**Background**

A supermarket chain wants blind and partially sighted shoppers to shop without a companion. It needs a self-driving shopping cart that leads its user through the store, and a charging dock to which the cart returns by itself. The cart speaks privately through a corded headset, recognises goods and keeps to the walker's pace.

**Goals**

- Carry 25 kg in at least 25 litres, at up to 1 m/s.
- Climb a 1:12 ramp fully loaded, stand on it facing any way, and cross 3 mm door tracks from standstill.
- See obstacles and steps. Stop from 1 m/s within 750 mm, loaded, on a level floor.
- Guide only while the shopper holds on, and hold still when power fails. Staff must be able to wheel a dead cart by hand.
- Guide for two hours per charge and recharge within six hours, with nobody plugging anything in.

**Constraints**

- Cart at most 600 mm wide, 950 mm long and 16 kg. Hand height between 800 and 1,050 mm. The user's feet need free room behind the basket.
- Someone may lean on the basket's front rim with 200 N, and on the handle with 300 N.
- Dock at most 1,600 by 450 mm on the floor, fed from 230 V mains. It must bear a foot with 250 N.
- Headsets have a 3.5 mm four-pole plug.
- Indoor use on hard floors, with daily wiping, spills and knocks. Store staff replace worn parts.
- 800 sets a year, at a middle price: cost matters, but less than safe guidance.
- The maker assembles retail and mobility equipment. It has a general metal workshop and regular suppliers for castings, plastics, rubber, sheet and tube work, machining, finishing, electronics and drives.

**Design reasoning**

**Room for feet, and a rim to lean on**

Two loads shape the cart. The first is 25 kg in the basket with someone leaning on its front rim. The second is a person hanging on the handle. Between them the shopper's feet need open floor, because the cart also has to watch those feet to match their pace.

A single central column would stand in that floor. I use two Y-shaped side frames instead, 364 mm apart inside, with no cross bar low down at the back. The rear legs step 30 mm outward. The cross members are a nose beam between the front legs, two basket brackets, and a bridge beam ahead of the handle.

The front casters pivot 402 mm ahead of my datum and trail 18 mm, so their contact lies at least 384 mm ahead. The basket's front wall is at 359.5 mm. A lean on the front rim therefore falls 24 mm behind the front wheels' contact and can't tip the cart forward. The grip lies 147 mm ahead of the rear axle, so pressing on it can't tip the cart backward.

The basket hangs from its back wall. Its load is 250 N at 138 mm plus 200 N at 286 mm, or 92 N m. Over the brackets' 270 mm spacing that pulls 340 N on the upper one. Each bracket is 4 mm steel, 42 mm high. With its ends held by the frames it sees about 83 MPa. At 3.04 mm it would see about 222 MPa with free ends, and S235 yields at 235 MPa; at 4 mm that falls to 222 × (3.04 / 4)² = 128 MPa, so the brackets hold even if the bolted tabs give.

Plastic alone would creep under the steady part of that moment. A 3.04 mm steel plate therefore stands in each upright, under the bolts of bridge and brackets. Just above the lower bracket's upper bolts it is about 75 mm wide: 46 N m / 2,850 mm³ = 16 MPa. The frames themselves are hollow shells of PA6-GF30, 42 mm thick, split along the middle. A tube frame would be as strong, but batteries, boards and cables would then need covers of their own. The shells are frame and cover at once, and 800 sets a year pay for plain moulds.

**Pulling from inside a leg**

I take the cart as 13 kg, so 38 kg loaded. A 1:12 ramp asks 38 × 9.81 × 0.083 = 31 N, and rolling at 3 percent adds 11 N. On 90 mm wheels that is 42 × 0.045 / 2 = 0.95 N m per side. Each drive gives 1.2 N m rated and 2.5 N m peak, or 53 and 111 N together. They steer by their difference in speed, so the front casters stay free and need no motor.

The gearmotor, with its brake and encoder, is 116 mm long. Laid across the cart, two of them would cut the 399 mm between the rear wheels to 167 mm, too narrow to walk in. So each lies in its rear leg. A 120 degree mitre pair turns the motion down a hollow stem, and a 13-tooth pinion drives a 39-tooth crown wheel on the axle. With the 5.2:1 planetary head the ratio is 15.6, and 212 rpm at the wheel is 3,300 rpm at the rotor. A worm would be simpler, but it locks, and a dead cart must roll. Here a red lever releases each spring-applied brake.

At peak the crown's teeth carry 2,500 / 13.2 = 189 N at mid-face, so both gears are case-hardened. All bores sit in one milled 6061 fork, so the meshes don't depend on the plastic leg. Die casting would need the same boring afterwards, and 1,600 forks a year don't repay the die.

Each caster turns on a hardened 12 mm kingpin in two needle bearings, the lower one level with the axle. The kingpin screws into the nose beam from below.

All eight wheels share one core, tyre, cap and thread guard. Only the middle differs: a 608 bearing in front, a brass hub behind.

**Seeing, holding, stopping**

One sensor on top would miss low things under the basket, and one in the nose, looking up, would miss a step down. Two range sensors in the nose look upward, two in the bridge map the floor ahead, and one under each crotch watches for drops beside the drive wheels. Two more watch the feet. A camera looks forward, and a scanner looks into the basket.

The steel handle tube is also a touch electrode, so letting go stops the guidance. The white lip of the nose is a safety edge. The stop button opens two relays in series; the brakes' supply is tapped between them, so a turning motor can't hold the brakes off.

Two lithium packs hold 2 × 25.2 × 3.4 = 171 Wh and weigh 0.74 kg. Lead batteries of that energy would weigh about 5 kg and take the cart past 17 kg.

**Finding two contacts in the dark**

An inductive coil for 60 W wants more face than a nose 29 mm high offers, so I use contacts. A beacon leads the cart to a floor rail, which the casters straddle for over a metre before the nose arrives. The rail is waisted, so both casters can swing inward with about 2 mm to spare on each side. Astride it the cart can stand about 28 mm off centre, so the charge pads are 57 mm long. Magnets pull with about 12 N against two sprung plungers of 1.7 N each.

The rail is a sawn PVC extrusion with a moulded ramp. The head is moulded in flame-retardant PC-ABS, with ribs that lead a foot's weight down to the steel base.

**Putting it together, and getting back in**

The nose beam comes first, then the left inner frame, bridge, brackets, right inner frame and handle. Packs, drives and harness go in from the sides, and the basket follows. Outer frames, nose covers and casters go on last, because they get knocked.

An outer frame comes off after one triangle screw and nine M4 screws, and bares pack and boards. A caster comes off with a 14 mm spanner and goes back on at 50 N m. Cables run inside the frames and cross through the bridge; none passes a turning joint.

Sheet parts are laser cut and bent, the beams sawn or milled, the pins and axles turned. None of these needs a dedicated die.

**Against the brief**

- Payload 25 kg, with 200 N on the rim: to be load tested. The steel brackets and plates hold by calculation, the brackets even with free ends; the basket's back wall and the plastic legs below the plates aren't calculated. That must be done, creep included, before their moulds are cut.
- Volume: met, about 30 litres (290 × 270 × 388 mm, less the corners).
- Speed: met, 1 m/s. Ramp: met, 42 N needed against 53 N. The rear wheels carry about 123 N, so they need a friction of 0.34, which dry floors give.
- Standing on the ramp: the slope is 4.8 degrees, and I estimate sideways tipping at about 12; to be tested. Across the slope the free casters let the nose pull downhill with about 20 N, which the locked rear wheels must hold.
- 3 mm tracks: missed on smooth floors; elsewhere marginal, and to be tested. The front wheels ask about 96 N of the 111 N peak, and the rear tyres need a friction of nearly 0.8. Small wheels are the price of a low nose. Smooth floors often give less, so front casters and nose must move 120 mm forward, which makes the cart 942 mm long. With 809 instead of 689 mm between the axles the front load falls from 250 to about 215 N, the pull to 83 N and the friction needed to 83 / 158 = 0.53; the longer legs go into the load test. Still to be worked out are the legs' new course beside the basket, their slope, which the nose's sensors and charge pads share, and the way of packs and cables inside them.
- Stopping: estimated at 610 mm, to be tested. It grows to about 1,320 mm down the ramp and 1,600 mm against a 30 N push, because only the rear wheels brake. A steady push above roughly 22 N empty or 42 N loaded slides the cart on. A blind walker can push harder and fall, so a safe stop against a push is missed, and the front wheels need spring-applied brakes with a hand release. A free caster would wind up a lead, so a rod through each kingpin must work them from the nose. Their one spring setting must suit the empty cart, which I estimate to balance 340 mm behind the front wheels and so to pitch forward at 128 × 340 / 923 = 47 N; loaded, the rear wheels add about 20 N, and whether 67 N holds a walker who runs on is to be tested. Still to be worked out are the brake itself, what holds it off, and room for the rod in a kingpin that is 7 mm thick at its foot.
- Guides only when held, wheels by hand: provided; to be tested.
- Holds without power: missed against a push, until the front wheels have their brakes; otherwise provided, and to be tested.
- Guidance, pace, recognition of goods, sight of obstacles and steps, and wiping, spills and knocks: to be tested.
- Two hours: at about 50 W, 171 Wh lasts over three; to be tested. Recharge: 6.8 Ah / 2 A = 3.4 hours, about four with the taper, and longer while the electronics stay on; to be tested.
- Unattended docking: to be tested, since the pads cover the side play with nothing spare. If a cart that stands askew misses a contact, the rail's foot must be made wider.
- Width 533 mm, length 822 mm with the casters leading, grip height 923 mm: met. Mass: not shown. The 13 kg is an estimate, and a rough sum of the drawn parts comes nearer 15 kg, with front brakes and longer legs still to add. The limit is 16 kg, so the parts must be added up one by one; the fork plates, 2.2 kg together, have the most to give. At 15 kg the ramp asks about 45 N and the door tracks about 100 N, still within the drives' rated and peak pull.
- Handle, 300 N: the tube holds, with 25 MPa at mid-span against the 235 MPa of its S235; the frames' plastic arms are to be load tested.
- Foot room: met, with 399 mm between the rear wheels.
- Dock: size met at 1,374 by 360 mm, on 230 V, but safety for shoppers missed, as the rail runs about 430 mm past a parked cart. Blind shoppers could trip over it, so the dock must stand in a bay fenced to the floor, with a gap for the cart where no shopper's path leads, and carts handed over outside. The bay must be wider than the 533 mm cart, so it costs more store floor than the dock's 450 mm, and the chain has to agree to that before the bay's width, fence and gap can be worked out. The 250 N foot is to be tested.
- Headset: met, with a 3.5 mm four-pole jack.
- Service by staff: met for casters and covers, and for wheels, which come off after a cap and a circlip. A battery change means taking off an outer frame, since there is no hatch. Whether store staff manage its ten screws is to be tried; if not, the frame needs a hatch before its mould is cut.
- Price: not costed. Parts, and the moulds' share over 800 sets a year, must be priced before any mould is ordered.

The model that follows doesn't have the longer legs, the front brakes or the fenced bay yet. Please keep it from shoppers until the brakes and the bay are in and the tests above are passed. The move of casters and nose holds up only stores with door tracks, but must be settled before the frames' moulds are cut.

design.py (build123d, millimetres) builds the pieces and their assembly, and ends with product, the parts list, where each made piece names the folder of its shop programs. Its other words: bodies: what moves as one, the first standing still; joins: how the copies of a body hold; joints: a tree, each at 0 in the pose drawn; holds_by: the pair that keeps a setting, or hand, or load; stops: copies that meet at the end of a range; couples: gears, screws, belts and cables; rolls: how it runs on the floor; springs: their two ends; cables: drawn only; order: each copy with the way it comes from, and how far; show: about six seconds of the product at work; along: threaded on before the wire is fixed; carries: the load of its use; yearly: how many are made in a year; spec: the ratings, loads, sizes and flows of such a product; drives: what moves each axis; tools: tool points with their payload; unit: two parts of one bought reducer or screw. Part 1 of 4:

FILE: design.py
"""A shopping cart that guides blind shoppers, with its charging dock. The nose points to -y; the cart's left is +x."""

import functools
import math

from build123d import *


# Outlines are lists of corners: ((u, v), radius).

# Wheels; widths count outward from the middle of a twin unit
WHEEL_R, RIM_R, TYRE_SEAT_R, RIM_BORE_R = 45, 43.5, 41, 38.5
RIM_IN, RIM_OUT, WHEEL_WALL = 17, 32, 2.5
WHEEL_MID = (RIM_IN + RIM_OUT) / 2
WHEEL_SEAT, BEAD, CAP_T = 21.5, 0.5, 1.4
HUB_LIP, HUB_EDGE = (1.3, 1.5), 0.2  # how far and how thick the core closes over each face of its bearing or hub
B608, B6002, B686 = (8, 22, 7, 12.5), (15, 32, 9, 20.4), (6, 13, 5, 8.2)  # bore, outside, width, inner ring
CLIP_AT, CLIP_GROOVE, AXLE_END = WHEEL_SEAT + B608[2], (7.6, 0.9), 30.5  # groove for DIN 471 size 8

# Front casters; each turns on a kingpin that is screwed into the nose from below, and comes off with it
CASTER_X, CASTER_Y, TRAIL = 109, -402, 18
CASTER_T, CASTER_BOTTOM, CASTER_TOP, CASTER_AXLE_D = 22, 29, 86, 12
CASTER_FORK = [((-33, CASTER_BOTTOM), 12), ((CASTER_T / 2, CASTER_BOTTOM), 3), ((CASTER_T / 2, CASTER_TOP), 1), ((-CASTER_T / 2, CASTER_TOP), 1), ((-CASTER_T / 2, 66), 14), ((-30, 58), 12)]
SHANK_D, SHANK_FLATS, COLLAR = 16, (14, 92, 102), (19, 3)  # flats for a 14 mm spanner: across, from, to
KINGPIN_THREAD, KINGPIN_RELIEF, KINGPIN_ROOT, KINGPIN_POINT = 12, (9.5, 3), 1, 1.2  # tightened to 50 N m, so that the collar takes the bending
NEEDLE, NEEDLES_AT = (12, 16, 14), (38.5, 71.5)  # two HK1214 needle bearings in an R6 seat, the lower at the height of the axle
THRUST, THRUST_AT, THRUST_ROOM_D = (7, 15, 5), 33, 15.5  # an F7-15M ball thrust bearing takes the weight
KINGPIN_HOLE, KINGPIN_GROOVE = 7.5, (6.7, 0.9)  # groove for DIN 471 size 7, which keeps the caster on when the cart is lifted

# Rear drives, about the axle; the stem is raked, and the motor lies along the leg
DRIVE_Y, RAKE, STEM_L, ANKLE = 305, 15, 75, 60
BARREL_D, BARREL_HALF, NECK_W, NECK_T, HEAD_HALF, ARM_HALF = 38, 21.5, 20, 18, 14, 4
AXLE_BEARING_AT, CIRCLIP, CIRCLIP_T = 9, (33.7, 1.3), 1.2  # groove for DIN 472 size 32
SHIM = (22, 32, 0.3)  # DIN 988; picked from 0.1 to 0.5 for each side, to set the backlash and leave the axle 0.05 of end float at most
STEM_BEARINGS_AT, GEAR_ROOM_D, SET_SCREW_AT = (17, 59), 16, 42
STEM_FLANGE, FLANGE_EDGE = (15, 1.1), 0.2  # the upper bearing is an F686, whose flange sets the height of both meshes
SPACER_GROOVE, SET_SCREW_L = (11.8, 3.15), 4  # the set screw stands in this groove and keeps the stem down on its flange
MOTOR_FACE, HEAD_BACK, HEAD_TOP, MOTOR_D, MOTOR_PCD = 19, -14, 13, 28, 22
ARM_SIDES, ARM_END, ARM_HOLES, FORK_FILLET = (-16, -24), 63, (36, 58), 3.3
GEARHEAD_L, MOTOR_L, BRAKE_L, ENCODER_L = 26, 64, 18, 8
LEVER, LEVER_ON_BRAKE, LEVER_SWING, LEVER_SLOT = (31, 5, 3), 9, 30, (22, 4.6)  # the brake's release lever stands out of the leg's inner face
BEVEL_M, PINION_Z, CROWN_Z, BEVEL_FACE, BEVEL_SHIFT = 0.8, 13, 39, 5, 0.3  # the pinion is cut on its shaft; both meshes are packed with NLGI 2 EP grease
MITRE_M, MITRE_Z, PLANETARY = 0.8, 18, 5.2
GEAR_BORE, GEAR_FLAT, CROWN_BORE, CROWN_FLAT, CROWN_HUB_D, HUB_FLAT = 5, 2, 17, 7.6, 19.5, 3.2  # flats from the axis
GEAR_COVER_T = 0.76

# Side frames; depths count outward from the inner face
INNER_X, SIDE_T = 182, 42
SEAM, WALL = 21, 3.5  # each side is two shells with a seam between them
FRONT_TOE, FRONT_KINK = 0.205, (-165, 20)  # slope of the front leg in plan; y and half length of its blend
REAR_STEP, REAR_KINKS, ARM_Z = 30, ((40, 28), (210, 34)), 640
DRIVE_X = INNER_X + REAR_STEP + SEAM
LEG_FOOT = 122
SIDE = [  # (y, z) and radius at the seam, then on the outer face
    ((-428, LEG_FOOT), 1.5, (-399, 150), 4),  # toe
    ((-133, 512), 90, (-112, 510), 110),  # front knee
    ((-91, 1033), 26, (-70, 1015), 10),  # top
    ((110, 964), 8, (104, 958), 4),  # end of the handle arm
    ((95, 920), 8, (94, 929), 4),
    ((-31, 964), 10, (-40, 975), 16),  # armpit
    ((-36, 521), 70, (-50, 520), 80),  # rear knee
    ((361, 112), 12, (356, 112), 9),  # heel of the rear leg
    ((347, 93), 10, (345, 96), 8),
    ((305, 93), 20, (315, 98), 20),
    ((-82, 407), 140, (-89, 441), 130),  # crotch
    ((-368, LEG_FOOT), 45, (-358, 167), 10),
]
# Every frame screw can be reached on the finished cart, so that an outer frame comes off alone and bares its pack and boards
FRAME_SCREWS = [(16, 972), (-64, 880), (-73, 674), (-38, 484), (-148, 386), (-364, 174), (42, 378), (150, 272), (240, 168)]  # sunk in the inner face
SCREW_SEAT, BOSS_TOP, BOSS_D = 15, 18, 14
INSERT, INSERT_BOSS_D = (5, 8), 10  # brass M4 inserts in the outer frame
INNER_RIBS = [((78, 420), (30, 290)), ((140, 360), (75, 260)), ((205, 295), (150, 205)), ((238, 262), (188, 182))]
OUTER_RIBS = [((-110, 950), (-25, 950)), ((-115, 840), (-25, 840)), ((-370, 215), (-310, 170)), ((-320, 280), (-250, 227)), ((-265, 350), (-185, 290)),
              ((110, 390), (50, 290)), ((215, 280), (160, 200))]
GATE_AT, GATE_D = (-84, 552), 9  # where the sprue is drilled off
PACK, PACK_FROM_TOE, PACK_FROM_EDGE = (265, 38, 20), 96, 29  # seven 18650 cells
FOOT_SENSOR_Z, CABLE_PORT = 559, (-48, 934, 18)  # the port passes each plug beside the other cables
PANEL_SENSOR_X, DROP_TILT = 15.5, 25  # under each crotch a drop sensor looks down and outward, at the floor ahead of the drive wheel and for 500 beside it
PACK_SOCKET, PACK_SOCKET_Z = (8, 10.4, 5.4), 15.5  # XT30
LIMITERS, LIMITER_HEAD = {4: (6, 8, 3.5), 5: (7, 9.5, 8)}, 0.8  # steel compression limiters in the plastic: outside, head, length
BOLT_SLEEVE = (6.4, 8, 3)  # the same without a head, for the bolts of handle and basket

# Fork plate and the boards on it
PLATE_T, PLATE_X = 3.04, INNER_X + WALL
PLATE = [((-83, 1000), 6), ((-39.5, 1000), 6), ((-40, 947), 3), ((-61, 947), 10), ((-61, 921), 10), ((-40.5, 921), 3),  # notched round the cable port
         ((-46, 517), 60), ((10, 457), 8), ((10, 372), 10), ((-84, 418), 100), ((-146, 362), 10), ((-172, 384), 6), ((-160, 462), 20), ((-123, 508), 60)]
PLATE_PLAY = 3  # the lower bracket's bolts place the plate; the other holes let the moulding shrink and swell along it
BOARD_T, STANDOFF_L = 1.6, 8
DRIVE_BOARD, DRIVE_BOARD_AT = (90, 72, 38, 48), (-79, 617)  # length, width, and the pitches of the screws, which stand behind the sockets
POWER_BOARD, POWER_BOARD_AT = (96, 60, 44, 48), (-73, 734)
HEAD_BOARD, HEAD_BOARD_X, SPACER_L = (100, 56, 64, 43), 74, 4
DRIVE_PLUGS = {"link": (36, -16.75), "nose": (-36, -21), "motor": (-36, -3.5), "foot": (-36, 9.5), "feedback": (-36, 25.5)}  # mouths of the side-entry sockets
POWER_PLUGS = {"left drive": (-44, -17.25), "charge": (-44, 12), "left battery": (-44, 21.5), "head": (44, -16), "right drive": (44, 6.75), "right battery": (44, 23)}
HEAD_PLUGS = {"harness": (-46, -16.5), "left step": (-46, 1), "grip": (-46, 11.5), "earpiece": (-46, 21), "right step": (46, -20), "computer": (46, -2.5), "power": (46, 12), "stop": (46, 21.5)}

# Triangle at the fork
TRIANGLE = [((-86, 522), 2), ((-124, 461), 120), ((-180, 412), 2), ((-87, 425), 130), ((13, 402), 2), ((-52, 452), 110)]
TRIANGLE_AT, TRIANGLE_FLOOR, TRIANGLE_TILT = (-84, 447), 0.35, 0.7
TRIANGLE_BOSS, SLEEVE_L = (12.6, 8.5), 19  # outside and bore; a steel sleeve takes the screw's load

# Nose
NOSE_BOTTOM, NOSE_TOP, NOSE_TIP, NOSE_WALL, LIP_LEAN = 102, 131, -439.5, 3, 2
BUMPER_DEPTH, BUMPER_GAP = 6, 0.3  # the nose's front, with the wings under the toes, pulls off forward and the rest lifts out between the legs; a seam parts them
SAFETY_EDGE, EDGE_LEAD_X = (230, 5, 5), -20  # the white lip is a contact strip: a touch stops both drives
NOSE_SHOULDER, NOSE_REAR, NOSE_FLARE = (-405, -368), (-386, -360), (62, 117)
HORN_X, HORN_R, WING_X, WING_END, WING_ANGLE = 94, 46, 118, 148, 31  # the nose meets the legs at a seam
STRIP = [((105, -18), 24), ((124, -4), 4.5), ((117, 5), 4.5), ((101, -6), 12)]  # across, and up the slope from the toe
WINDOW_T, PAD_AT = 1.5, -12
PAD_X, CHARGE_PAD, PAD_WIRE_D = 30, (57, 10, 0.76), 4.2  # as long as the casters' play astride the rail
RECEIVER_X, MAGNET_X, MAGNET_AT, NOSE_MAGNET = 78, 57, -10.5, (30, 8, 4)
# The obstacle sensors look square through the window, from 11 to 63 degrees up: 610 ahead they cover the cart's whole width from 230 to 1300 high
OBSTACLE_X, OBSTACLE_FACE, OBSTACLE_SCREW_Z = 92, (-17, -9.6), 118
GASKET, GASKET_GAP, APERTURES = (9, 6, 1.5), 1, (3.2, 4.4)  # foam between a range sensor and its window parts the emitter from the receiver
FLOOR_T, BEAM_BOTTOM, BEAM_TOP, SWIVEL_BOSS_TOP, POST_TOP = 1.52, 106, 122.5, 127.5, 135.5
BEAM_FRONT, BEAM_END, SWIVEL_BOSS_X, POST_L, BEAM_BEVEL = -418, 131, 89, 10, 10
NOSE_BEAM = [((115, BEAM_FRONT), 10), ((123, -412), 7), ((BEAM_END, -412), 1), ((BEAM_END, -373), 1), ((121, -373), 3), ((115, -386), 7), ((96, -386), 12), ((82, -404), 14)]
NOSE_BOLTS, NOSE_BOLT_Z, NOSE_SEAT = (-405, -380), 131.5, BEAM_END + LIMITERS[5][2]
NOSE_PORT_Y, NOSE_PORT_W, NOSE_PORT_Z = sum(NOSE_BOLTS) / 2, 11, (SWIVEL_BOSS_TOP, 141)  # passes the plugs of the nose's leads
NOSE_PAD = [((-411.5, 125), 6), ((-373.5, 125), 6), ((-373.5, 136), 6), ((-386, 144), 6), ((-399, 144), 6), ((-411.5, 135), 6)]  # where the leg meets the beam
BUMP_RIBS, BUMP_RIB_Z, BUMP_GAP = (14, 41, 70), 116, 0.2  # lead a knock on the bumper into the beam
FLOOR_SCREW, SHELL_SCREW, SHELL_POST, RECEIVER_Z, RECEIVER_EAR = (36, -411), (50, -396), (12, -413), 110.5, 10
BUMPER_SCREWS = [(x, -426) for x in (112, 0, -112)]

# Bridge
BRIDGE = [((-43, 888), 4), ((-86, 948), 5), ((-86, 1007), 8), ((-28, 1010), 40), ((0, 997), 8), ((0, 945), 10), ((-31, 888), 4)]
BAND, CAMERA_Z = (24, 50), 978
BRIDGE_SPLIT, BRIDGE_WALL = -37, 3
BRIDGE_GAP, BRIDGE_HOLE_D = 0.6, 5  # at each end of the covers, and round their screws: room for the scatter of the sawn beam and of the mouldings
BRIDGE_BEAM, BRIDGE_BEAM_AT, BRIDGE_BOLT_PITCH = (12.7, 50.8), (-60, 971), 27
BRIDGE_FRONT_SCREW_X, BRIDGE_BACK_SCREW_X, CAMERA_EAR, SCANNER_EAR = 152, 166, 17, 52
COMPUTER_X, COMPUTER_EAR, SWITCH_X, JACK_X, EARPIECE_X, MAGNET = -74, 46, -60, 140, 85, (20, 8, 3)
DOWEL, DOWEL_GRIP = (5, 14), 7  # the beam hangs on the fork plates by these while it is bolted
# The step sensors look square through the band and map the floor, and what stands on it, from 150 to 2000 ahead of the front wheels, past both sides of the basket and over its rim.
# From 1 m/s the loaded cart stops in 610, delay included; in 1600 against a push of 30 N, and in 1320 down a 1:12 ramp. It slows to what it can see
STEP_X, STEP_SENSOR, STEP_SCREW_Z = 171, (15, 21, 8), 951
BEAM_FACE, BEAM_BACK, BEAM_UNDER = BRIDGE_BEAM_AT[0] - BRIDGE_BEAM[0] / 2, BRIDGE_BEAM_AT[0] + BRIDGE_BEAM[0] / 2, BRIDGE_BEAM_AT[1] - BRIDGE_BEAM[1] / 2

# Handle
HANDLE_D, HANDLE_LEG, HANDLE_SLOPE, HANDLE_AT = 28.575, 92, 19, (29, 967.5)  # 1 1/8 inch tube
HANDLE_WALL, HANDLE_R = 2.5, 45  # as tight as the tube bends
HANDLE_HALF, GRIP_D, GRIP_HALF = INNER_X + SEAM, 32, 154
HANDLE_BOLTS, ARM_SEAT, HANDLE_PLUG, PLUG_THREAD = (16, 62), SEAM - HANDLE_D / 2 - BOLT_SLEEVE[2], [(26, -2, 0), (23.4, 0, 74)], 16
GRIP_LUG, LUG_THREAD = (6.5, 12, 0.8), 7  # the tube is the electrode that feels a hand on the grip

# Basket
BASKET_TOP, BASKET_STEP, BASKET_BOTTOM, BASKET_WALL, BASKET_DRAFT = 866, 836, 461, 3, 2
BASKET_FRONT, BASKET_REAR, BASKET_HALVES, BASKET_CORNER, BASKET_FOOT = -361, -71, (140, 170), 30, 24
STEP_Y = (-219, -193)
HOLE_SIZES = ((758, 26), (645, 18), (590, 13), (0, 11))  # above this height, triangles of this side
END_HOLES = [  # x, z, turn
    (-84, 810, 0), (-51, 816, 30), (-13, 803, 60), (15, 820, 90), (80, 820, 20), (42, 794, 0), (-78, 770, 0), (-43, 770, 0), (13, 774, 0), (83, 777, 60), (-91, 736, 20),
    (-52, 743, 70), (-16, 739, 0), (9, 747, 50), (46, 748, 100), (77, 740, 30), (-64, 716, 80), (-36, 714, 10), (21, 718, 60), (50, 709, 110), (95, 710, 40),
    (-4, 703, 90), (-87, 687, 20), (-63, 676, 70), (-22, 677, 0), (20, 675, 50), (79, 691, 100), (-96, 657, 30), (62, 668, 80), (38, 662, 10), (88, 652, 60),
    (-73, 643, 110), (-46, 651, 40), (-11, 654, 90), (-50, 629, 20), (-24, 627, 70), (-84, 618, 0), (15, 639, 50), (64, 636, 100), (40, 626, 30), (2, 618, 80),
    (-77, 594, 10), (-44, 600, 60), (-95, 581, 110), (-13, 595, 40), (12, 594, 90), (29, 608, 20), (66, 611, 70), (89, 621, 0), (-80, 563, 50), (-56, 574, 100),
    (-29, 576, 30), (-2, 574, 80), (32, 573, 10), (51, 585, 60), (80, 590, 110), (-88, 540, 40), (-48, 538, 90), (-14, 552, 20), (16, 555, 70), (57, 558, 0),
    (92, 562, 50), (-71, 520, 100), (-27, 528, 30), (-1, 531, 80), (40, 535, 10), (-47, 510, 60), (-9, 510, 110), (28, 517, 40), (59, 526, 90), (82, 535, 20),
    (83, 511, 70),
]
SIDE_HOLES = [  # y, z, turn
    (-311, 820, 60), (-265, 821, 15), (-236, 801, 110), (-294, 791, 0), (-272, 767, 60), (-239, 768, 100), (-205, 776, 0), (-170, 780, 30), (-137, 775, 0),
    (-112, 752, 60), (-301, 748, 20), (-236, 739, 70), (-188, 749, 0), (-150, 745, 50), (-125, 725, 100), (-160, 718, 30), (-196, 713, 80), (-271, 723, 10),
    (-250, 715, 60), (-304, 707, 110), (-281, 700, 40), (-177, 696, 90), (-138, 692, 20), (-218, 688, 70), (-261, 684, 0), (-309, 681, 50), (-280, 668, 100),
    (-239, 659, 30), (-197, 668, 80), (-162, 662, 10), (-116, 667, 60), (-298, 650, 110), (-280, 638, 40), (-248, 638, 90), (-213, 643, 20), (-183, 632, 70),
    (-155, 631, 0), (-138, 641, 50), (-134, 618, 100), (-213, 618, 30), (-192, 617, 80), (-164, 607, 10), (-126, 592, 60), (-262, 619, 110), (-293, 618, 40),
    (-236, 602, 90), (-202, 594, 20), (-177, 594, 70), (-162, 584, 0), (-126, 570, 50), (-261, 597, 100), (-296, 599, 30), (-221, 585, 80), (-182, 574, 10),
    (-144, 561, 60), (-206, 567, 110), (-251, 572, 40), (-274, 570, 90), (-192, 550, 20), (-160, 542, 70), (-130, 542, 0), (-291, 556, 50), (-262, 552, 100),
    (-235, 546, 30), (-210, 541, 80), (-158, 524, 10), (-130, 517, 60), (-190, 523, 110), (-304, 539, 40), (-280, 529, 90), (-249, 525, 20), (-227, 520, 70),
    (-211, 506, 0), (-182, 504, 50), (-156, 500, 100), (-135, 500, 30), (-294, 513, 80), (-264, 507, 10),
]
BRACKET_Z, BRACKET_H, BRACKET_T, BRACKET_TAB, BRACKET_BOLT, BRACKET_PITCH, BASKET_SCREW_X = (530, 800), 42, 4, 29, 20, 22, 115
STRAP_H, STRAP_T = 30, 1.9
BACK_RIBS, BACK_RIB_HALF, BACK_RIB_Y = (774, 826), 153, -52  # lead the upper strap's pull out to the corners
FLOOR_RIBS, FLOOR_RIB_PITCH, FLOOR_RIB_H, FLOOR_RIB_RAMP = 4, 50, 12, 15  # each way, under the floor, so that its inside is smooth
DRAIN_D, DRAIN_PITCH = 10, 47  # a hole in each field between them

# Dock, with x along its rail from the face of the head
DOCK_AT, DOCK_TURN = (-658, -785), 11
DOCK_DEPTH, DOCK_HALF, DOCK_H, DOCK_WALL, DOCK_RIM, DOCK_EDGE, DOCK_BROW = 120, 180, 152, 2.5, 14, 6, 26
DOCK_SPLIT, DOCK_CLEAR = DOCK_RIM - DOCK_DEPTH, 0.3  # the head stands this clear of the base
DOCK_WINDOW = [((DOCK_SPLIT, 16), 0), ((-DOCK_RIM, 17), 4), ((-DOCK_RIM, 137), 15), ((DOCK_SPLIT, 138), 0)]
SLOT, LINER_T = [((64, 53.5), 3), ((190, 52), 0), ((190, 83), 0), ((84, 81.7), 4)], 2
NOTCH = [((51, -2), 0), ((37, 118), 6)]
RAIL_L, RAIL_H = 1228, 98
TIP_L = 170  # a moulded tip on an extruded rail
RAIL_WALL, RAIL_PORTS, TIP_WALL, SPIGOT_L = 2, (22, 80), 3.6, 10
RAIL_HALF = [((49, 0), 2), ((37, 40), 2), ((28, 45), 1), ((28, 66), 1), ((36, 66), 2), ((32, RAIL_H), 7)]  # both casters can swing inward at once astride it
RAMP, RAMP_R = 88, 150
CONTACT_Z, CONTACT_TRAVEL, CONTACT_D, CONTACT_PLATE_X, CONTACT_PLATE_T, CONTACT_SCREW_Y = 112.5, 5, 6, -36, 3, 45
CONTACT_TIP, CONTACT_STOP, CHASSIS_FACE, CHASSIS_Z, LINER_DEPTH = 12, -10, -16.2, (10, 143), 13
SPRING = dict(wire=0.5, outer=8, active_coils=8, free_length=31, fitted_length=24)  # 1.7 N on a docked cart
HOOD_SCREWS, BACK_SCREWS, CHARGER_SCREWS = ((100, 32), (100, 116)), ((142, 30), (142, 122)), (68, 52)
DOCK_MAGNET = (30, 20, 12)  # each draws the nose on with 6 N
DOCK_RIBS, ROOF_RIB_Z, PROP_L = (15, 45, 75, 105), 126, 10  # a foot on the hood bears on the chassis' ribs, on the back's props under its roof, and so on the base
DOCK_BASE_T, ANCHORS, ANCHOR_D = 1.21, (-134, 110), 6.6  # the fitter screws the base to the floor behind the head
DOCK_BASE = [((-146, 125), 8), ((-90, 125), 8), ((-20, 47), 30), ((200, 47), 6)]
DOCK_FOOT, DOCK_FOOT_X, INLET_AT = (110, 92), 990, (0, 75)
KEYHOLE, KEYHOLE_Y, HEAD_ROOM_D = (13, 10), 23, 24  # eye and slide; the foot hooks under the heads of two more floor screws, which lie inside the rail

LEAD_IN = 0.4  # chamfer at the mouth of a seat
BOND = 0.03  # play of a seat that takes retaining compound
PITCH = {3: 0.5, 4: 0.7, 5: 0.8, 6: 1, 12: 1.75}
CLINCH = {5: (6.4, 8.7, 2), 6: (8.7, 11, 4)}  # self-clinching nuts: shank, body, height
SIDES = (1, -1)
SUB = Mode.SUBTRACT


def tan(degrees):
    return math.tan(math.radians(degrees))


def rounded(corners):
    """The arcs and lines of a closed outline."""
    ends = []
    for (a, _), (p, r), (b, _) in zip(corners[-1:] + corners, corners, corners[1:] + corners[:1]):
        p = Vector(p)
        u, v = (Vector(a) - p).normalized(), (Vector(b) - p).normalized()
        half = math.radians(u.get_angle(v)) / 2
        ends.append((p + u * (r / math.tan(half)), p + (u + v).normalized() * (r / math.sin(half) - r), p + v * (r / math.tan(half))) if r else (p,))
    edges = []
    for arc, following in zip(ends, ends[1:] + ends[:1]):
        edges += [Edge.make_three_point_arc(*arc)] if len(arc) > 1 else []
        edges.append(Edge.make_line(arc[-1], following[0]))
    return edges


def inset(corners, d):
    """The same outline, d further in."""
    points = [Vector(p) for p, _ in corners]
    hand = math.copysign(1, sum(a.cross(b).Z for a, b in zip(points, points[1:] + points[:1])))
    out = []
    for a, p, b, (_, r) in zip(points[-1:] + points, points, points[1:] + points[:1], corners):
        u, v = (p - a).normalized(), (b - p).normalized()
        q = p + Vector(-u.Y - v.Y, u.X + v.X) * (hand * d / (1 + u.dot(v)))
        out.append(((q.X, q.Y), r and max(r - d * hand * math.copysign(1, u.cross(v).Z), 0.8)))
    return out


def both_halves(half):
    return half + [((-u, v), r) for (u, v), r in half[::-1]]


def oblong(u0, u1, v0, v1, r=0):
    return [((u0, v0), r), ((u1, v0), r), ((u1, v1), r), ((u0, v1), r)]


def wire(corners, plane=Plane.XY):
    return Wire(rounded(corners)).moved(plane.location)


def face(corners, plane=Plane.XY):
    return Face(wire(corners, plane))


def prism(corners, plane, start, end, draft=0):
    """An outline drawn from start to end along the plane's normal; with draft it narrows on the way."""
    if not draft:
        return Solid.extrude(face(corners, plane.offset(start)), plane.z_dir * (end - start))
    return Solid.make_loft([wire(corners, plane.offset(start)), wire(inset(corners, abs(end - start) * tan(draft)), plane.offset(end))], ruled=True)


def block(x0, x1, y0, y1, z0, z1):
    return Solid.make_box(x1 - x0, y1 - y0, z1 - z0, Plane((x0, y0, z0)))


def rod(d, a, b, draft=0):
    """A cylinder from a to b; with draft it narrows on the way."""
    way = Vector(b) - Vector(a)
    if not draft:
        return Solid.make_cylinder(d / 2, way.length, Plane(a, z_dir=way))
    return Solid.make_cone(d / 2, d / 2 - way.length * tan(draft), way.length, Plane(a, z_dir=way))


def rib(a, b, foot, top, t=2.2):
    """A drafted rib whose crest runs from a to b; foot is the way from its crest to its root."""
    a, b, foot = Vector(a), Vector(b), Vector(foot)
    across = (b - a).cross(foot).normalized()
    thin, thick = across * (top / 2), across * (t / 2)
    return Solid.make_loft([Wire.make_polygon([p - thin, p + thin, p + foot + thick, p + foot - thick]) for p in (a, b)], ruled=True)


def spun(profile, plane=Plane.XY):
    """(radius, height) points turned about the plane's normal."""
    return Solid.revolve(Face(Wire.make_polygon([(r, 0, z) for r, z in profile])), 360, Axis.Z).moved(plane.location)


def tapped(d, at, way, depth):
    """A blind thread, with its drilled hole and the drill's point."""
    r, deep = (d - PITCH[d]) / 2, depth + 3 * PITCH[d]
    return spun([(0, 0), (d / 2, 0), (d / 2, depth), (r, depth), (r, deep), (0, deep + r / tan(59))], Plane(at, z_dir=way))


def lead_in(d, at, way):
    return Solid.make_cone(d / 2 + LEAD_IN, d / 2, LEAD_IN, Plane(at, z_dir=way))


def stepped(steps, edge=0.3):
    """The (radius, height) profile of a shaft from (diameter, from, to) steps, with both ends chamfered."""
    points = [(d / 2, z) for d, z0, z1 in steps for z in (z0, z1)]
    (r0, z0), (r1, z1) = points[0], points[-1]
    return [(0, z0), (r0 - edge, z0), (r0, z0 + edge), *points[1:-1], (r1, z1 - edge), (r1 - edge, z1), (0, z1)]


def half_section(profile):
    return face([(p, 0) if len(p) == 2 else (p[:2], p[2]) for p in profile], Plane.XZ)


def seat(at, way):
    """The place of a part whose +z points that way."""
    return Plane(at, z_dir=way).location


def point(place, *p):
    return (place * Pos(*p)).position


def heading(place, *v):
    return point(place, *v) - place.position


def mirrored(shape, about=Plane.YZ):
    with BuildPart() as other:
        add(shape.mirror(about))
    return other.part


# ---------------------------------------------------------------- wheels

TYRE_BED = [(RIM_R, RIM_IN + 2.4), (TYRE_SEAT_R, RIM_IN + 2.9), (TYRE_SEAT_R, RIM_OUT - 2.9), (RIM_R, RIM_OUT - 2.4)]
SKIRT_R = RIM_BORE_R - BEAD - 0.05


def inward(points):
    return [(r, 2 * WHEEL_MID - z, *corner) for r, z, *corner in points[::-1]]


@functools.cache
def make_wheel_core():
    """Moulded round its bearing or its knurled hub."""
    web, hub, (lip, lip_t) = WHEEL_WALL / 2, B608[1] / 2, HUB_LIP
    mouth = [(RIM_R, RIM_OUT - 0.6), (RIM_R - 0.6, RIM_OUT), (RIM_BORE_R + 0.2, RIM_OUT), (RIM_BORE_R - BEAD, RIM_OUT - 0.7), (RIM_BORE_R - BEAD, RIM_OUT - 1),
             (RIM_BORE_R, RIM_OUT - 1.5), (RIM_BORE_R - 0.08, WHEEL_MID + web, 1)]  # the bead slopes both ways, to strip off the mould
    boss = [(hub + 2.7, WHEEL_MID + web, 1), (hub + 2.6, CLIP_AT + lip_t), (hub - lip + 0.1, CLIP_AT + lip_t), (hub - lip, CLIP_AT), (hub, CLIP_AT), (hub, WHEEL_SEAT), (hub - lip, WHEEL_SEAT),
            (hub - lip + 0.1, WHEEL_SEAT - lip_t), (hub + 2.6, WHEEL_SEAT - lip_t), (hub + 2.7, WHEEL_MID - web, 1)]
    with BuildPart() as core:
        revolve(half_section(TYRE_BED + mouth + boss + inward(mouth)), Axis.Z)
    return core.part


@functools.cache
def make_tyre():
    with BuildPart() as tyre:
        with BuildSketch(Plane.XZ):
            with BuildLine():
                Polyline(*TYRE_BED)
                ThreePointArc(TYRE_BED[-1], (WHEEL_R, WHEEL_MID), TYRE_BED[0])
            make_face()
        revolve(axis=Axis.Z)
    return tyre.part


def snap_skirt():
    """Edge and skirt of a disc that snaps behind the bead in the rim."""
    return [(RIM_BORE_R - 0.4, RIM_OUT + CAP_T), (RIM_BORE_R + 0.7, RIM_OUT + 0.5), (RIM_BORE_R + 0.7, RIM_OUT), (SKIRT_R, RIM_OUT), (SKIRT_R, RIM_OUT - 1.5),
            (SKIRT_R + BEAD, RIM_OUT - 1.5), (SKIRT_R + BEAD, RIM_OUT - 2.5), (SKIRT_R - 0.3, RIM_OUT - 4), (SKIRT_R - 1.1, RIM_OUT - 4), (SKIRT_R - 1.2, RIM_OUT, 0.5)]


@functools.cache
def make_wheel_cap():
    with BuildPart() as cap:
        revolve(half_section([(0, RIM_OUT + CAP_T), *snap_skirt(), (0, RIM_OUT)]), Axis.Z)
    return cap.part


@functools.cache
def make_thread_guard():
    bore, end = BARREL_D / 2 + 0.7, CASTER_T / 2 + 1.2
    with BuildPart() as guard:
        revolve(half_section([*inward(snap_skirt()), (bore + 1.5, RIM_IN - CAP_T, 0.6), (bore + 1.3, end), (bore + 0.15, end), (bore, RIM_IN)]), Axis.Z)
    return guard.part


def axle_steps(middle):
    """Steps of an axle: the given middle, and at each end a wheel's seat and the groove of its circlip."""
    groove = CLIP_AT + CLIP_GROOVE[1]
    end = [(B608[0] - 0.01, WHEEL_SEAT, CLIP_AT), (CLIP_GROOVE[0], CLIP_AT, groove), (B608[0] - 0.01, groove, AXLE_END)]
    return [(d, -b, -a) for d, a, b in end[::-1]] + middle + end


# ---------------------------------------------------------------- front casters

CASTER_AXLE = axle_steps([(CASTER_AXLE_D - 0.1, -WHEEL_SEAT, -CASTER_T / 2), (CASTER_AXLE_D + 0.03, -CASTER_T / 2, CASTER_T / 2), (CASTER_AXLE_D - 0.1, CASTER_T / 2, WHEEL_SEAT)])
NEEDLE_SEAT, KINGPIN_SHOULDER, KINGPIN_CLIP_AT = NEEDLE[1] - 0.03, THRUST_AT + THRUST[2], CASTER_BOTTOM - 0.1 - KINGPIN_GROOVE[1]
KINGPIN = [(THRUST[0] - 0.01, KINGPIN_CLIP_AT - 1.6, KINGPIN_CLIP_AT), (KINGPIN_GROOVE[0], KINGPIN_CLIP_AT, KINGPIN_CLIP_AT + KINGPIN_GROOVE[1]), (THRUST[0] - 0.01, KINGPIN_CLIP_AT + KINGPIN_GROOVE[1], KINGPIN_SHOULDER),
           (NEEDLE[0] - 0.01, KINGPIN_SHOULDER, CASTER_TOP + 1), (SHANK_D, CASTER_TOP + 1, BEAM_BOTTOM - COLLAR[1]), (COLLAR[0], BEAM_BOTTOM - COLLAR[1], BEAM_BOTTOM),
           (KINGPIN_RELIEF[0], BEAM_BOTTOM, BEAM_BOTTOM + KINGPIN_RELIEF[1]), (KINGPIN_THREAD, BEAM_BOTTOM + KINGPIN_RELIEF[1], SWIVEL_BOSS_TOP - 0.5)]


@functools.cache
def make_caster_fork():
    with BuildPart() as fork:
        extrude(face(CASTER_FORK, Plane.YZ), CASTER_T / 2, both=True)
        add(rod(CASTER_AXLE_D, (-CASTER_T, -TRAIL, WHEEL_R), (CASTER_T, -TRAIL, WHEEL_R)), mode=SUB)
        for d, z in ((NEEDLE_SEAT, NEEDLES_AT[0]), (THRUST_ROOM_D, THRUST_AT), (KINGPIN_HOLE, CASTER_BOTTOM)):
            add(rod(d, (0, 0, CASTER_TOP), (0, 0, z)), mode=SUB)
        add([lead_in(CASTER_AXLE_D, (CASTER_T / 2, -TRAIL, WHEEL_R), (-1, 0, 0)), lead_in(NEEDLE_SEAT, (0, 0, CASTER_TOP), (0, 0, -1))], mode=SUB)
    return fork.part


@functools.cache
def make_caster_axle():
    with BuildPart() as axle:
        revolve(half_section(stepped(CASTER_AXLE)), Axis.Z)
    return axle.part


@functools.cache
def make_caster_stem():
    """The kingpin; the needles run on its hardened journal."""
    (across, low, high), r, top = SHANK_FLATS, KINGPIN_THREAD / 2, KINGPIN[-1][2]
    with BuildPart() as stem:
        revolve(half_section(stepped(KINGPIN)[:-3] + [(r, top - KINGPIN_POINT), (r - KINGPIN_POINT, top), (0, top)]), Axis.Z)
        circles = stem.edges().filter_by(GeomType.CIRCLE)
        fillet([e for e in circles if e.radius < r and CASTER_TOP < e.arc_center.Z < top - KINGPIN_POINT or e.radius < COLLAR[0] / 2 - 1 and high < e.arc_center.Z < BEAM_BOTTOM - 1], KINGPIN_ROOT)
        chamfer(stem.edges().filter_by(GeomType.CIRCLE).filter_by_position(Axis.Z, KINGPIN_SHOULDER - 0.1, KINGPIN_SHOULDER + 0.1).sort_by(SortBy.RADIUS)[-1], LEAD_IN)
        add([flat(across / 2, low, high).rotate(Axis.Z, turn) for turn in (0, 180)], mode=SUB)
    return stem.part


# ---------------------------------------------------------------- rear drives

LEG = Pos(0, 0, STEM_L) * Rot(ANKLE, 0, 0)  # at the apex of the mitre gears, z up the leg
AXLE = Plane((0, 0, 0), x_dir=(0, 0, 1), z_dir=(1, 0, 0)).location * Rot(0, 0, 180 / CROWN_Z)
DRIVE = {k: Pos(k * DRIVE_X, DRIVE_Y, WHEEL_R) * Rot(-RAKE, 0, 0) for k in SIDES}
DRIVE_AXLE = axle_steps([(B6002[0] + 0.01, -WHEEL_SEAT, -AXLE_BEARING_AT), (CROWN_HUB_D, -AXLE_BEARING_AT, 0), (CROWN_BORE - BOND, 0, AXLE_BEARING_AT - 0.2), (B6002[0] + 0.01, AXLE_BEARING_AT - 0.2, WHEEL_SEAT)])
GROOVE_AT = AXLE_BEARING_AT + B6002[2] + SHIM[2] + CIRCLIP_T - CIRCLIP[1]  # the shim keeps the circlip against the groove's outer flank
STEM_JOURNAL = (STEM_BEARINGS_AT[0], STEM_BEARINGS_AT[1] + B686[2])
SPACER = (B686[1] - 0.03, 10, STEM_BEARINGS_AT[0] + B686[2], STEM_BEARINGS_AT[1])
STEM_SHAFT = [(B686[0] - BOND, STEM_JOURNAL[0] - 0.5, STEM_JOURNAL[1]), (GEAR_BORE - BOND, STEM_JOURNAL[1], STEM_L - 4)]
STEM_BORE, FLANGE_SEAT = B686[1] + BOND, STEM_JOURNAL[1] - STEM_FLANGE[1]
HUB_BORE = (B608[0] + 0.04, HUB_FLAT + 0.03)
HEAD_BOTTOM = STEM_L - 12


def on_leg(s, n):
    """(y, z) in the fork of a point s up the leg and n above the motor's axis."""
    p = point(LEG, 0, n, s)
    return p.Y, p.Z


def fork_outlines():
    """Side outlines of the head, of the head on its neck, and of both with the arm that is bolted to the frame."""
    nape = NECK_W / 2 / math.cos(math.radians(ANKLE)) + HEAD_BACK * tan(ANKLE)
    top = [(on_leg(HEAD_BACK, nape), 0), (on_leg(HEAD_BACK, 4), 2), (on_leg(-4, HEAD_TOP), 2), (on_leg(MOTOR_FACE, HEAD_TOP), 0)]
    chin = [(on_leg(MOTOR_FACE, ARM_SIDES[0] + FORK_FILLET), 0), (on_leg(10, ARM_SIDES[0] + FORK_FILLET), 0)]
    arm = [(on_leg(MOTOR_FACE, ARM_SIDES[0]), FORK_FILLET), (on_leg(ARM_END, ARM_SIDES[0]), 3), (on_leg(ARM_END, ARM_SIDES[1]), 3), (on_leg(14, ARM_SIDES[1]), 6)]
    neck = [((-NECK_W / 2, HEAD_BOTTOM), FORK_FILLET), ((-NECK_W / 2, 0), 0), ((NECK_W / 2, 0), 0)]
    return top + chin + [((k * NECK_W / 2, HEAD_BOTTOM), 0) for k in (-1, 1)], top + chin + neck, top + arm + neck


def fork_level(corners):
    """That outline joined to the barrel, with the radius that the cutter leaves between them."""
    with BuildSketch() as level:
        add(face(corners))
        Circle(BARREL_D / 2)
        fillet([v for v in level.vertices() if abs(abs(v.X) - NECK_W / 2) < 0.01 and v.Y < BARREL_D], FORK_FILLET)
    return level.face()


@functools.cache
def make_drive_fork():
    head, neck, arm = fork_outlines()
    with BuildPart() as fork:
        extrude(Plane.YZ * fork_level(arm), ARM_HALF, both=True)
        extrude(Plane.YZ * fork_level(neck), NECK_T / 2, both=True)
        extrude(face(head, Plane.YZ), HEAD_HALF, both=True)
        Cylinder(BARREL_D / 2, 2 * BARREL_HALF, rotation=(0, 90, 0))
        Cylinder(B6002[1] / 2, 2 * BARREL_HALF, rotation=(0, 90, 0), mode=SUB)
        add([rod(CIRCLIP[0], (k * GROOVE_AT, 0, 0), (k * (GROOVE_AT + CIRCLIP[1]), 0, 0)) for k in SIDES], mode=SUB)
        add(rod(STEM_BORE, (0, 0, 0), (0, 0, STEM_L)), mode=SUB)
        add(rod(GEAR_ROOM_D, (0, 0, FLANGE_SEAT), (0, 0, STEM_L + 30)), mode=SUB)
        add(rod(GEAR_ROOM_D, point(LEG, 0, 0, 1), point(LEG, 0, 0, MOTOR_FACE)), mode=SUB)
        add(rod(STEM_BORE + 2 * FLANGE_EDGE, (0, 0, FLANGE_SEAT), (0, 0, FLANGE_SEAT - FLANGE_EDGE), 45), mode=SUB)
        add([lead_in(B6002[1], (k * BARREL_HALF, 0, 0), (-k, 0, 0)) for k in SIDES], mode=SUB)
        add([rod(3.5, point(LEG, k * MOTOR_PCD / 2, 0, HEAD_BACK), point(LEG, k * MOTOR_PCD / 2, 0, MOTOR_FACE)) for k in SIDES], mode=SUB)
        add([rod(4, point(LEG, -ARM_HALF, sum(ARM_SIDES) / 2, s), point(LEG, ARM_HALF, sum(ARM_SIDES) / 2, s)) for s in ARM_HOLES], mode=SUB)
        add(rod(3, (0, 0, SET_SCREW_AT), (0, NECK_W / 2, SET_SCREW_AT)), mode=SUB)
    return fork.part


GEAR_COVER = oblong(-11, 11, -3, MOTOR_FACE - 0.3, 2)


@functools.cache
def make_gear_cover():
    with BuildPart() as cover:
        extrude(face(GEAR_COVER), GEAR_COVER_T)
    return cover.part


def flat(at, z0, z1):
    return block(at, at + 10, -10, 10, z0, z1)


@functools.cache
def make_drive_axle():
    with BuildPart() as axle:
        revolve(half_section(stepped(DRIVE_AXLE)), Axis.Z)
        add([flat(HUB_FLAT, WHEEL_SEAT, AXLE_END), flat(HUB_FLAT, -AXLE_END, -WHEEL_SEAT), flat(CROWN_FLAT, 0, AXLE_BEARING_AT)], mode=SUB)
    return axle.part


@functools.cache
def make_drive_hub():
    """Knurled and moulded in, in place of a caster wheel's bearing."""
    with BuildPart() as hub:
        revolve(half_section(stepped([(B608[1], WHEEL_SEAT, CLIP_AT)], HUB_EDGE)), Axis.Z)
        add(rod(HUB_BORE[0], (0, 0, 0), (0, 0, AXLE_END)).cut(flat(HUB_BORE[1], 0, AXLE_END)), mode=SUB)
    return hub.part


@functools.cache
def make_stem_spacer():
    outside, bore, z0, z1 = SPACER
    low, high = (SET_SCREW_AT - k * SPACER_GROOVE[1] / 2 for k in SIDES)
    with BuildPart() as spacer:
        revolve(half_section(stepped([(outside, z0, low), (SPACER_GROOVE[0], low, high), (outside, high, z1)], 0.2)), Axis.Z)
        add(rod(bore, (0, 0, z0), (0, 0, z1)), mode=SUB)
    return spacer.part


def bevel_gear(m, teeth, mate, shafts, width, shift, back, front, bore=0, key=0):
    """A bought straight bevel gear with its apex at the origin, solid or with a bore with one flat; back and front close the profile of its blank."""
    cone = math.atan2(math.sin(math.radians(shafts)), mate / teeth + math.cos(math.radians(shafts)))
    reach, pressure = m * teeth / (2 * math.sin(cone)), math.radians(20)
    toe, pitch_r, count = 1 - width / reach, reach * math.tan(cone), teeth / math.cos(cone)
    tip, root = m * (1 + shift), -m * (1.25 - shift)

    def spot(k, height, aside=0):
        return Vector(reach * math.sin(cone) + height * math.cos(cone), aside, reach * math.cos(cone) - height * math.sin(cone)) * k

    def flank(k, height, side):
        roll = math.acos(min(pitch_r * math.cos(pressure) / (pitch_r + height), 1))
        gap = (math.pi / 2 - 2 * shift * math.tan(pressure)) / count + 0.04 / pitch_r - math.tan(pressure) + pressure + math.tan(roll) - roll
        return spot(k, (pitch_r + height) * math.cos(gap) - pitch_r, side * (pitch_r + height) * math.sin(gap))

    def space(k):
        left, right = ([flank(k, h, side) for h in (root, 0, tip + 0.15)] for side in SIDES)
        return Wire([Edge.make_three_point_arc(*left), Edge.make_three_point_arc(left[2], spot(k, tip + 0.5), right[2]), Edge.make_three_point_arc(*right[::-1]), Edge.make_line(right[0], left[0])])

    rim = [(p.X, p.Z) for p in (spot(toe, root - 0.2), spot(toe, tip), spot(1, tip), spot(1, root - 0.4))]
    with BuildPart() as gear:
        revolve(half_section(rim + back + [(0, back[-1][1])] + ([(0, front[0][1])] + front if front else [(0, rim[0][1])])), Axis.Z)
        add([Solid.make_loft([space(toe - 0.03), space(1.05)], ruled=True).rotate(Axis.Z, 360 * (i + 0.5) / teeth) for i in range(teeth)], mode=SUB)
        if bore:
            add(rod(bore, (0, 0, -1), (0, 0, 30)).cut(flat(key + 0.02, -1, 30)), mode=SUB)
    return gear.part


def make_pinion_shaft():
    shoulder = B686[3] / 2 - 0.2
    with BuildPart() as shaft:
        add(bevel_gear(BEVEL_M, PINION_Z, CROWN_Z, 90, BEVEL_FACE, BEVEL_SHIFT, [(shoulder, STEM_JOURNAL[0] - 0.4), (shoulder, STEM_JOURNAL[0])], []))
        revolve(half_section(stepped(STEM_SHAFT)), Axis.Z)
        add(flat(GEAR_FLAT, STEM_JOURNAL[1], STEM_L), mode=SUB)
    return shaft.part


def make_crown_wheel():
    hub = CROWN_HUB_D / 2
    back = [(14.5, AXLE_BEARING_AT - 0.6), (hub, AXLE_BEARING_AT - 0.6), (hub, AXLE_BEARING_AT)]
    return bevel_gear(BEVEL_M, CROWN_Z, PINION_Z, 90, BEVEL_FACE, -BEVEL_SHIFT, back, [(hub, 0), (hub, 4.5)], CROWN_BORE, CROWN_FLAT)


def make_mitre_gear():
    return bevel_gear(MITRE_M, MITRE_Z, MITRE_Z, 180 - ANKLE, 2.6, 0, [(4, 6), (4, STEM_L - STEM_JOURNAL[1])], [], GEAR_BORE, GEAR_FLAT)


MOTOR_AT, BRAKE_AT, ENCODER_AT = GEARHEAD_L, GEARHEAD_L + MOTOR_L, GEARHEAD_L + MOTOR_L + BRAKE_L
MOTOR_END, LEVER_AT = ENCODER_AT + ENCODER_L, BRAKE_AT + LEVER_ON_BRAKE


def make_gearhead():
    r = MOTOR_D / 2
    with BuildPart() as case:
        revolve(half_section([(3.03, -2), (GEAR_ROOM_D / 2 - 0.02, -2), (GEAR_ROOM_D / 2 - 0.02, 0), (r - 1.3, 0), (r, 1.3), (r, MOTOR_AT), (10.5, MOTOR_AT), (10.5, 12), (3.03, 12)]), Axis.Z)
        with PolarLocations(MOTOR_PCD / 2, 4):
            Cylinder(1.5, 9, align=(Align.CENTER, Align.CENTER, Align.MIN), mode=SUB)
    return case.part


def make_gearhead_output():
    shoulder = STEM_L - STEM_JOURNAL[1] - MOTOR_FACE
    with BuildPart() as output:
        revolve(half_section(stepped([(GEAR_BORE - BOND, 4 - MOTOR_FACE, shoulder), (6, shoulder, -3), (8, -3, -2.1), (6, -2.1, 12.1), (20, 12.1, 19)])), Axis.Z)
        add(flat(GEAR_FLAT, -MOTOR_FACE, shoulder), mode=SUB)
    return output.part


def make_motor():
    r = MOTOR_D / 2
    with BuildPart() as motor:
        revolve(half_section([(2.03, MOTOR_AT), (r, MOTOR_AT), (r, BRAKE_AT - 0.5), (r - 0.5, BRAKE_AT), (2.03, BRAKE_AT), (2.03, BRAKE_AT - 5), (7.5, BRAKE_AT - 5), (7.5, MOTOR_AT + 5), (2.03, MOTOR_AT + 5)]), Axis.Z)
    return motor.part


def make_rotor():
    steps = [(5, 19.5, MOTOR_AT - 0.5), (4, MOTOR_AT - 0.5, MOTOR_AT + 5.1), (14, MOTOR_AT + 5.1, BRAKE_AT - 5.1), (4, BRAKE_AT - 5.1, BRAKE_AT + 3), (20, BRAKE_AT + 3, BRAKE_AT + 5),
             (4, BRAKE_AT + 5, ENCODER_AT + 0.5), (6, ENCODER_AT + 0.5, ENCODER_AT + 3)]  # sun wheel, magnet, brake disc, encoder magnet
    with BuildPart() as rotor:
        revolve(half_section(stepped(steps)), Axis.Z)
    return rotor.part


def make_brake():
    r = MOTOR_D / 2
    with BuildPart() as brake:
        revolve(half_section([(2.5, BRAKE_AT), (r, BRAKE_AT), (r, ENCODER_AT), (2.5, ENCODER_AT), (2.5, BRAKE_AT + 5.2), (11, BRAKE_AT + 5.2), (11, BRAKE_AT + 2.8), (2.5, BRAKE_AT + 2.8)]), Axis.Z)
        add([lever_body(0.05).rotate(Axis.Z, LEVER_SWING * i / 2) for i in (-1, 0, 1)], mode=SUB)
    return brake.part

def lever_body(play):
    reach, wide, thick = LEVER
    z0, z1 = LEVER_AT - play, LEVER_AT + thick + play
    arm = [((10, -wide / 2 - play), 0), ((reach, -wide / 2 - play), 2), ((reach, wide / 2 + play), 2), ((10, wide / 2 + play), 0)]
    return spun([(9 - play, z0), (12 + play, z0), (12 + play, z1), (9 - play, z1)]).fuse(prism(arm, Plane.XY, z0, z1))


def make_release_lever():
    """Turns a cam ring that lifts the brake's plate and stays past centre; its switch keeps the drive off meanwhile."""
    with BuildPart() as lever:
        add(lever_body(0))
    return lever.part


def make_encoder():
    r = MOTOR_D / 2 - 1
    with BuildPart() as encoder:
        revolve(half_section([(4, ENCODER_AT), (r, ENCODER_AT), (r, MOTOR_END, 1.5), (0, MOTOR_END), (0, ENCODER_AT + 4), (4, ENCODER_AT + 4)]), Axis.Z)
    return encoder.part


# ---------------------------------------------------------------- side frames

TOE, KNEE = Vector(0, *SIDE[0][0]), Vector(0, *SIDE[1][0])
UP_LEG = (KNEE - TOE).normalized()
FRONT_FACE = Plane(TOE, x_dir=(1, 0, 0), z_dir=Vector(1, 0, 0).cross(UP_LEG))  # the sloping front of legs and nose
HANDLE = Pos(0, *HANDLE_AT) * Rot(-HANDLE_SLOPE, 0, 0)
ON_BASKET = {z: Pos(0, BASKET_REAR - (BASKET_TOP - z) * tan(BASKET_DRAFT), z) * Rot(-BASKET_DRAFT, 0, 0) for z in BRACKET_Z}


def yz(p):
    return p.Y, p.Z


BRIDGE_BOLTS = [(BRIDGE_BEAM_AT[0], BRIDGE_BEAM_AT[1] + k * BRIDGE_BOLT_PITCH / 2) for k in SIDES]
BRACKET_BOLTS = [yz(point(ON_BASKET[z], 0, BRACKET_BOLT, k * BRACKET_PITCH / 2)) for z in BRACKET_Z for k in SIDES]
ARM_BOLTS = [yz(point(HANDLE, 0, s, 0)) for s in HANDLE_BOLTS]
FORK_SEAT = SEAM - ARM_HALF - LIMITERS[4][2]
FORK_SCREWS = [yz(point(DRIVE[1] * LEG, 0, sum(ARM_SIDES) / 2, s)) for s in ARM_HOLES]


def side_x(y, z=0):
    """Where the left frame's inner face lies: the front leg runs in to the nose, the rear leg steps out to its wheels."""
    def ramp(d, half):
        return 0 if d < -half else d if d > half else (d + half) ** 2 / (4 * half)
    (a, half_a), (b, half_b) = REAR_KINKS
    if z > ARM_Z:
        return INNER_X
    return INNER_X - FRONT_TOE * ramp(FRONT_KINK[0] - y, FRONT_KINK[1]) + REAR_STEP / (b - a) * (ramp(y - a, half_a) - ramp(y - b, half_b))


def deep(p, t):
    """The point t outward from the inner face at (y, z)."""
    return Vector(side_x(*p) + t, *p)


def side_layer(share, d, t, x=None):
    """The Y's outline at depth t, that share of the way from the seam's to the outer face's, and d further in."""
    corners = inset([((p[0] + share * (q[0] - p[0]), p[1] + share * (q[1] - p[1])), r + share * (s - r)) for p, r, q, s in SIDE], d)
    edges = []
    for k, edge in enumerate(rounded(corners)):
        steps = 24 if k % 2 and math.dist(SIDE[k // 2][0], SIDE[(k // 2 + 1) % len(SIDE)][0]) > 300 else 8
        shares = [i / steps for i in range(steps + 1)]
        edges.append(Edge.make_spline([Vector(x or side_x(p.X, p.Y) + t, p.X, p.Y) for p in map(edge.position_at, shares)], parameters=shares))
    return Wire(edges)


def side_band(t0, t1):
    """All that lies between two depths."""
    first, last = -600, 500

    def course(t):
        edges, y0 = [], first
        for y, half in (FRONT_KINK, *REAR_KINKS):
            a, b = deep((y - half, 0), t), deep((y + half, 0), t)
            edges += [Edge.make_line(deep((y0, 0), t), a), Edge.make_bezier(a, a + (a - deep((y - half - 1, 0), t)) * half, b)]
            y0 = y + half
        return edges + [Edge.make_line(deep((y0, 0), t), deep((last, 0), t))]

    ends = [Edge.make_line(deep((y, 0), t0), deep((y, 0), t1)) for y in (first, last)]
    legs = Solid.extrude(Face(Wire(course(t0) + course(t1) + ends)), (0, 0, ARM_Z))
    return legs.fuse(block(INNER_X + t0, INNER_X + t1, first, last, ARM_Z, 1200)).clean()


def side_body(layers, t0, t1):
    sections = [side_layer(*layers[0], x=60), *(side_layer(*layer) for layer in layers), side_layer(*layers[-1], x=320)]
    return (Solid.make_loft(sections, ruled=True) & side_band(t0, t1)).solid()


def inner_room(wall=WALL):
    return side_body([(0, wall + 3.5, 1.5), (0, wall + 0.5, 4.5), (0, wall - 0.05, SEAM + 5)], wall, SEAM + 4)


def outer_room(wall=WALL):
    lip = wall - 1.7
    return side_body([(0, lip - 0.1, SEAM - 3), (0, lip, SEAM + 2.3), (0.09, wall, SEAM + 2.3), (0.97, wall, SIDE_T - 2)], SEAM - 2, SIDE_T - wall)


def saddle(t, foot):
    """Two ribs that bear on the top of the drive's head."""
    return [rib(*(deep(yz(point(DRIVE[1] * LEG, 0, n, s)), t) for n in (HEAD_TOP + GEAR_COVER_T + 0.2, 30)), (foot, 0, 0), 1.8) for s in (3, 14)]


def counterbores():
    """Pockets for screw heads in the inner face."""
    return [*(rod(8.8, deep(p, SCREW_SEAT), deep(p, -4), -1) for p in FRAME_SCREWS), *(rod(LIMITERS[4][1] + 0.3, deep(p, FORK_SEAT), deep(p, -4), -1) for p in FORK_SCREWS),
            *(rod(11, deep(p, ARM_SEAT), deep(p, -4), -1) for p in ARM_BOLTS)]


def seam_notches(side):
    """Openings in the seam for the handle and the drive's neck, on its outer (1) or inner (-1) side."""
    r, tube = HANDLE_D / 2 + 0.15, Plane(HANDLE * Pos(HANDLE_HALF, 0, 0) * Rot(90, 0, 0))
    trough = [((-side * 8, -r - 0.3), 0), ((side * r, -r + 0.05), r - 0.4), ((side * r, r - 0.05), r - 0.4), ((-side * 8, r + 0.3), 0)]
    neck = Plane(DRIVE[1] * Plane.YZ.location)
    return [prism(trough, tube, 0, -HANDLE_LEG - 8), prism(oblong(-NECK_W / 2 - 0.1, NECK_W / 2 + 0.1, 35, HEAD_BOTTOM), neck, side * (NECK_T / 2 + 0.1), -side * 8, -1)]


FOOT_SENSOR_Y = SIDE[6][0][0] + (SIDE[5][0][0] - SIDE[6][0][0]) * (FOOT_SENSOR_Z - SIDE[6][0][1]) / (SIDE[5][0][1] - SIDE[6][0][1])
CROTCH = rounded([(p, r) for p, r, *_ in SIDE[9:]])[2]
DROP_SENSOR_Y, DROP_SENSOR_Z = CROTCH.arc_center.X, CROTCH.arc_center.Y + CROTCH.radius


def inner_openings():
    """Bolt holes, cable ports and notches, all formed from inside."""
    holes = [*((p, 5.5, 7) for p in BRACKET_BOLTS[:2]), *((p, 5 + PLATE_PLAY * 0.6, 7) for p in BRACKET_BOLTS[2:]), *((p, 6 + PLATE_PLAY * 0.8, 7) for p in BRIDGE_BOLTS),
             (BRIDGE_BEAM_AT, DOWEL[0] + PLATE_PLAY * 0.8, 7), *((p, BOLT_SLEEVE[1] + 0.1, 9.9) for p in ARM_BOLTS), (CABLE_PORT[:2], CABLE_PORT[2], 7),
             *((p, 4.6, BOSS_TOP + 1) for p in FRAME_SCREWS), *((p, LIMITERS[4][0] + 0.1, BOSS_TOP + 1) for p in FORK_SCREWS)]
    cuts = [rod(d + 0.1, deep(p, t), deep(p, -2 if t < 10 else 12), 0.6) for p, d, t in holes]
    for y in NOSE_BOLTS:
        cuts += [rod(LIMITERS[5][1] + 0.3, (NOSE_SEAT, y, NOSE_BOLT_Z), (BEAM_END + 14, y, NOSE_BOLT_Z), -1), rod(LIMITERS[5][0], (BEAM_END - 1, y, NOSE_BOLT_Z), (NOSE_SEAT + 1, y, NOSE_BOLT_Z), -0.6)]
    cuts.append(prism(oblong(NOSE_PORT_Y - NOSE_PORT_W / 2, NOSE_PORT_Y + NOSE_PORT_W / 2, *NOSE_PORT_Z, 5), Plane.YZ, BEAM_END - 1, BEAM_END + 12, -0.7))
    long, wide, s = *LEVER_SLOT, MOTOR_FACE + LEVER_AT + LEVER[2] / 2
    cuts.append(prism(oblong(-long / 2, long / 2, s - wide / 2, s + wide / 2, 1), Plane(DRIVE[1] * LEG * Plane.YZ.location), -SEAM - 2, WALL + 2 - SEAM, -1))
    eyes = [oblong(FOOT_SENSOR_Y - 6, FOOT_SENSOR_Y + 3, FOOT_SENSOR_Z - 5.05, FOOT_SENSOR_Z + 5.05), oblong(DROP_SENSOR_Y - 5.05, DROP_SENSOR_Y + 5.05, DROP_SENSOR_Z - 3, DROP_SENSOR_Z + 6)]
    return cuts + [prism(eye, Plane.YZ, INNER_X + 10, INNER_X + SEAM + 4, -0.7) for eye in eyes] + seam_notches(-1)


def on_front_leg(s, n):
    """(y, z) of a point s up the front leg and n behind its front edge."""
    return yz(FRONT_FACE.from_local_coords((0, s, -n)))


def handle_saddle(s):
    """A boss that is hollowed to the tube, s along the handle."""
    p = yz(point(HANDLE, 0, s, 0))
    return rod(17, deep(p, 1), deep(p, 12), 1).cut(rod(HANDLE_D, *(point(HANDLE, HANDLE_HALF, s + d, 0) for d in (-10, 10))))
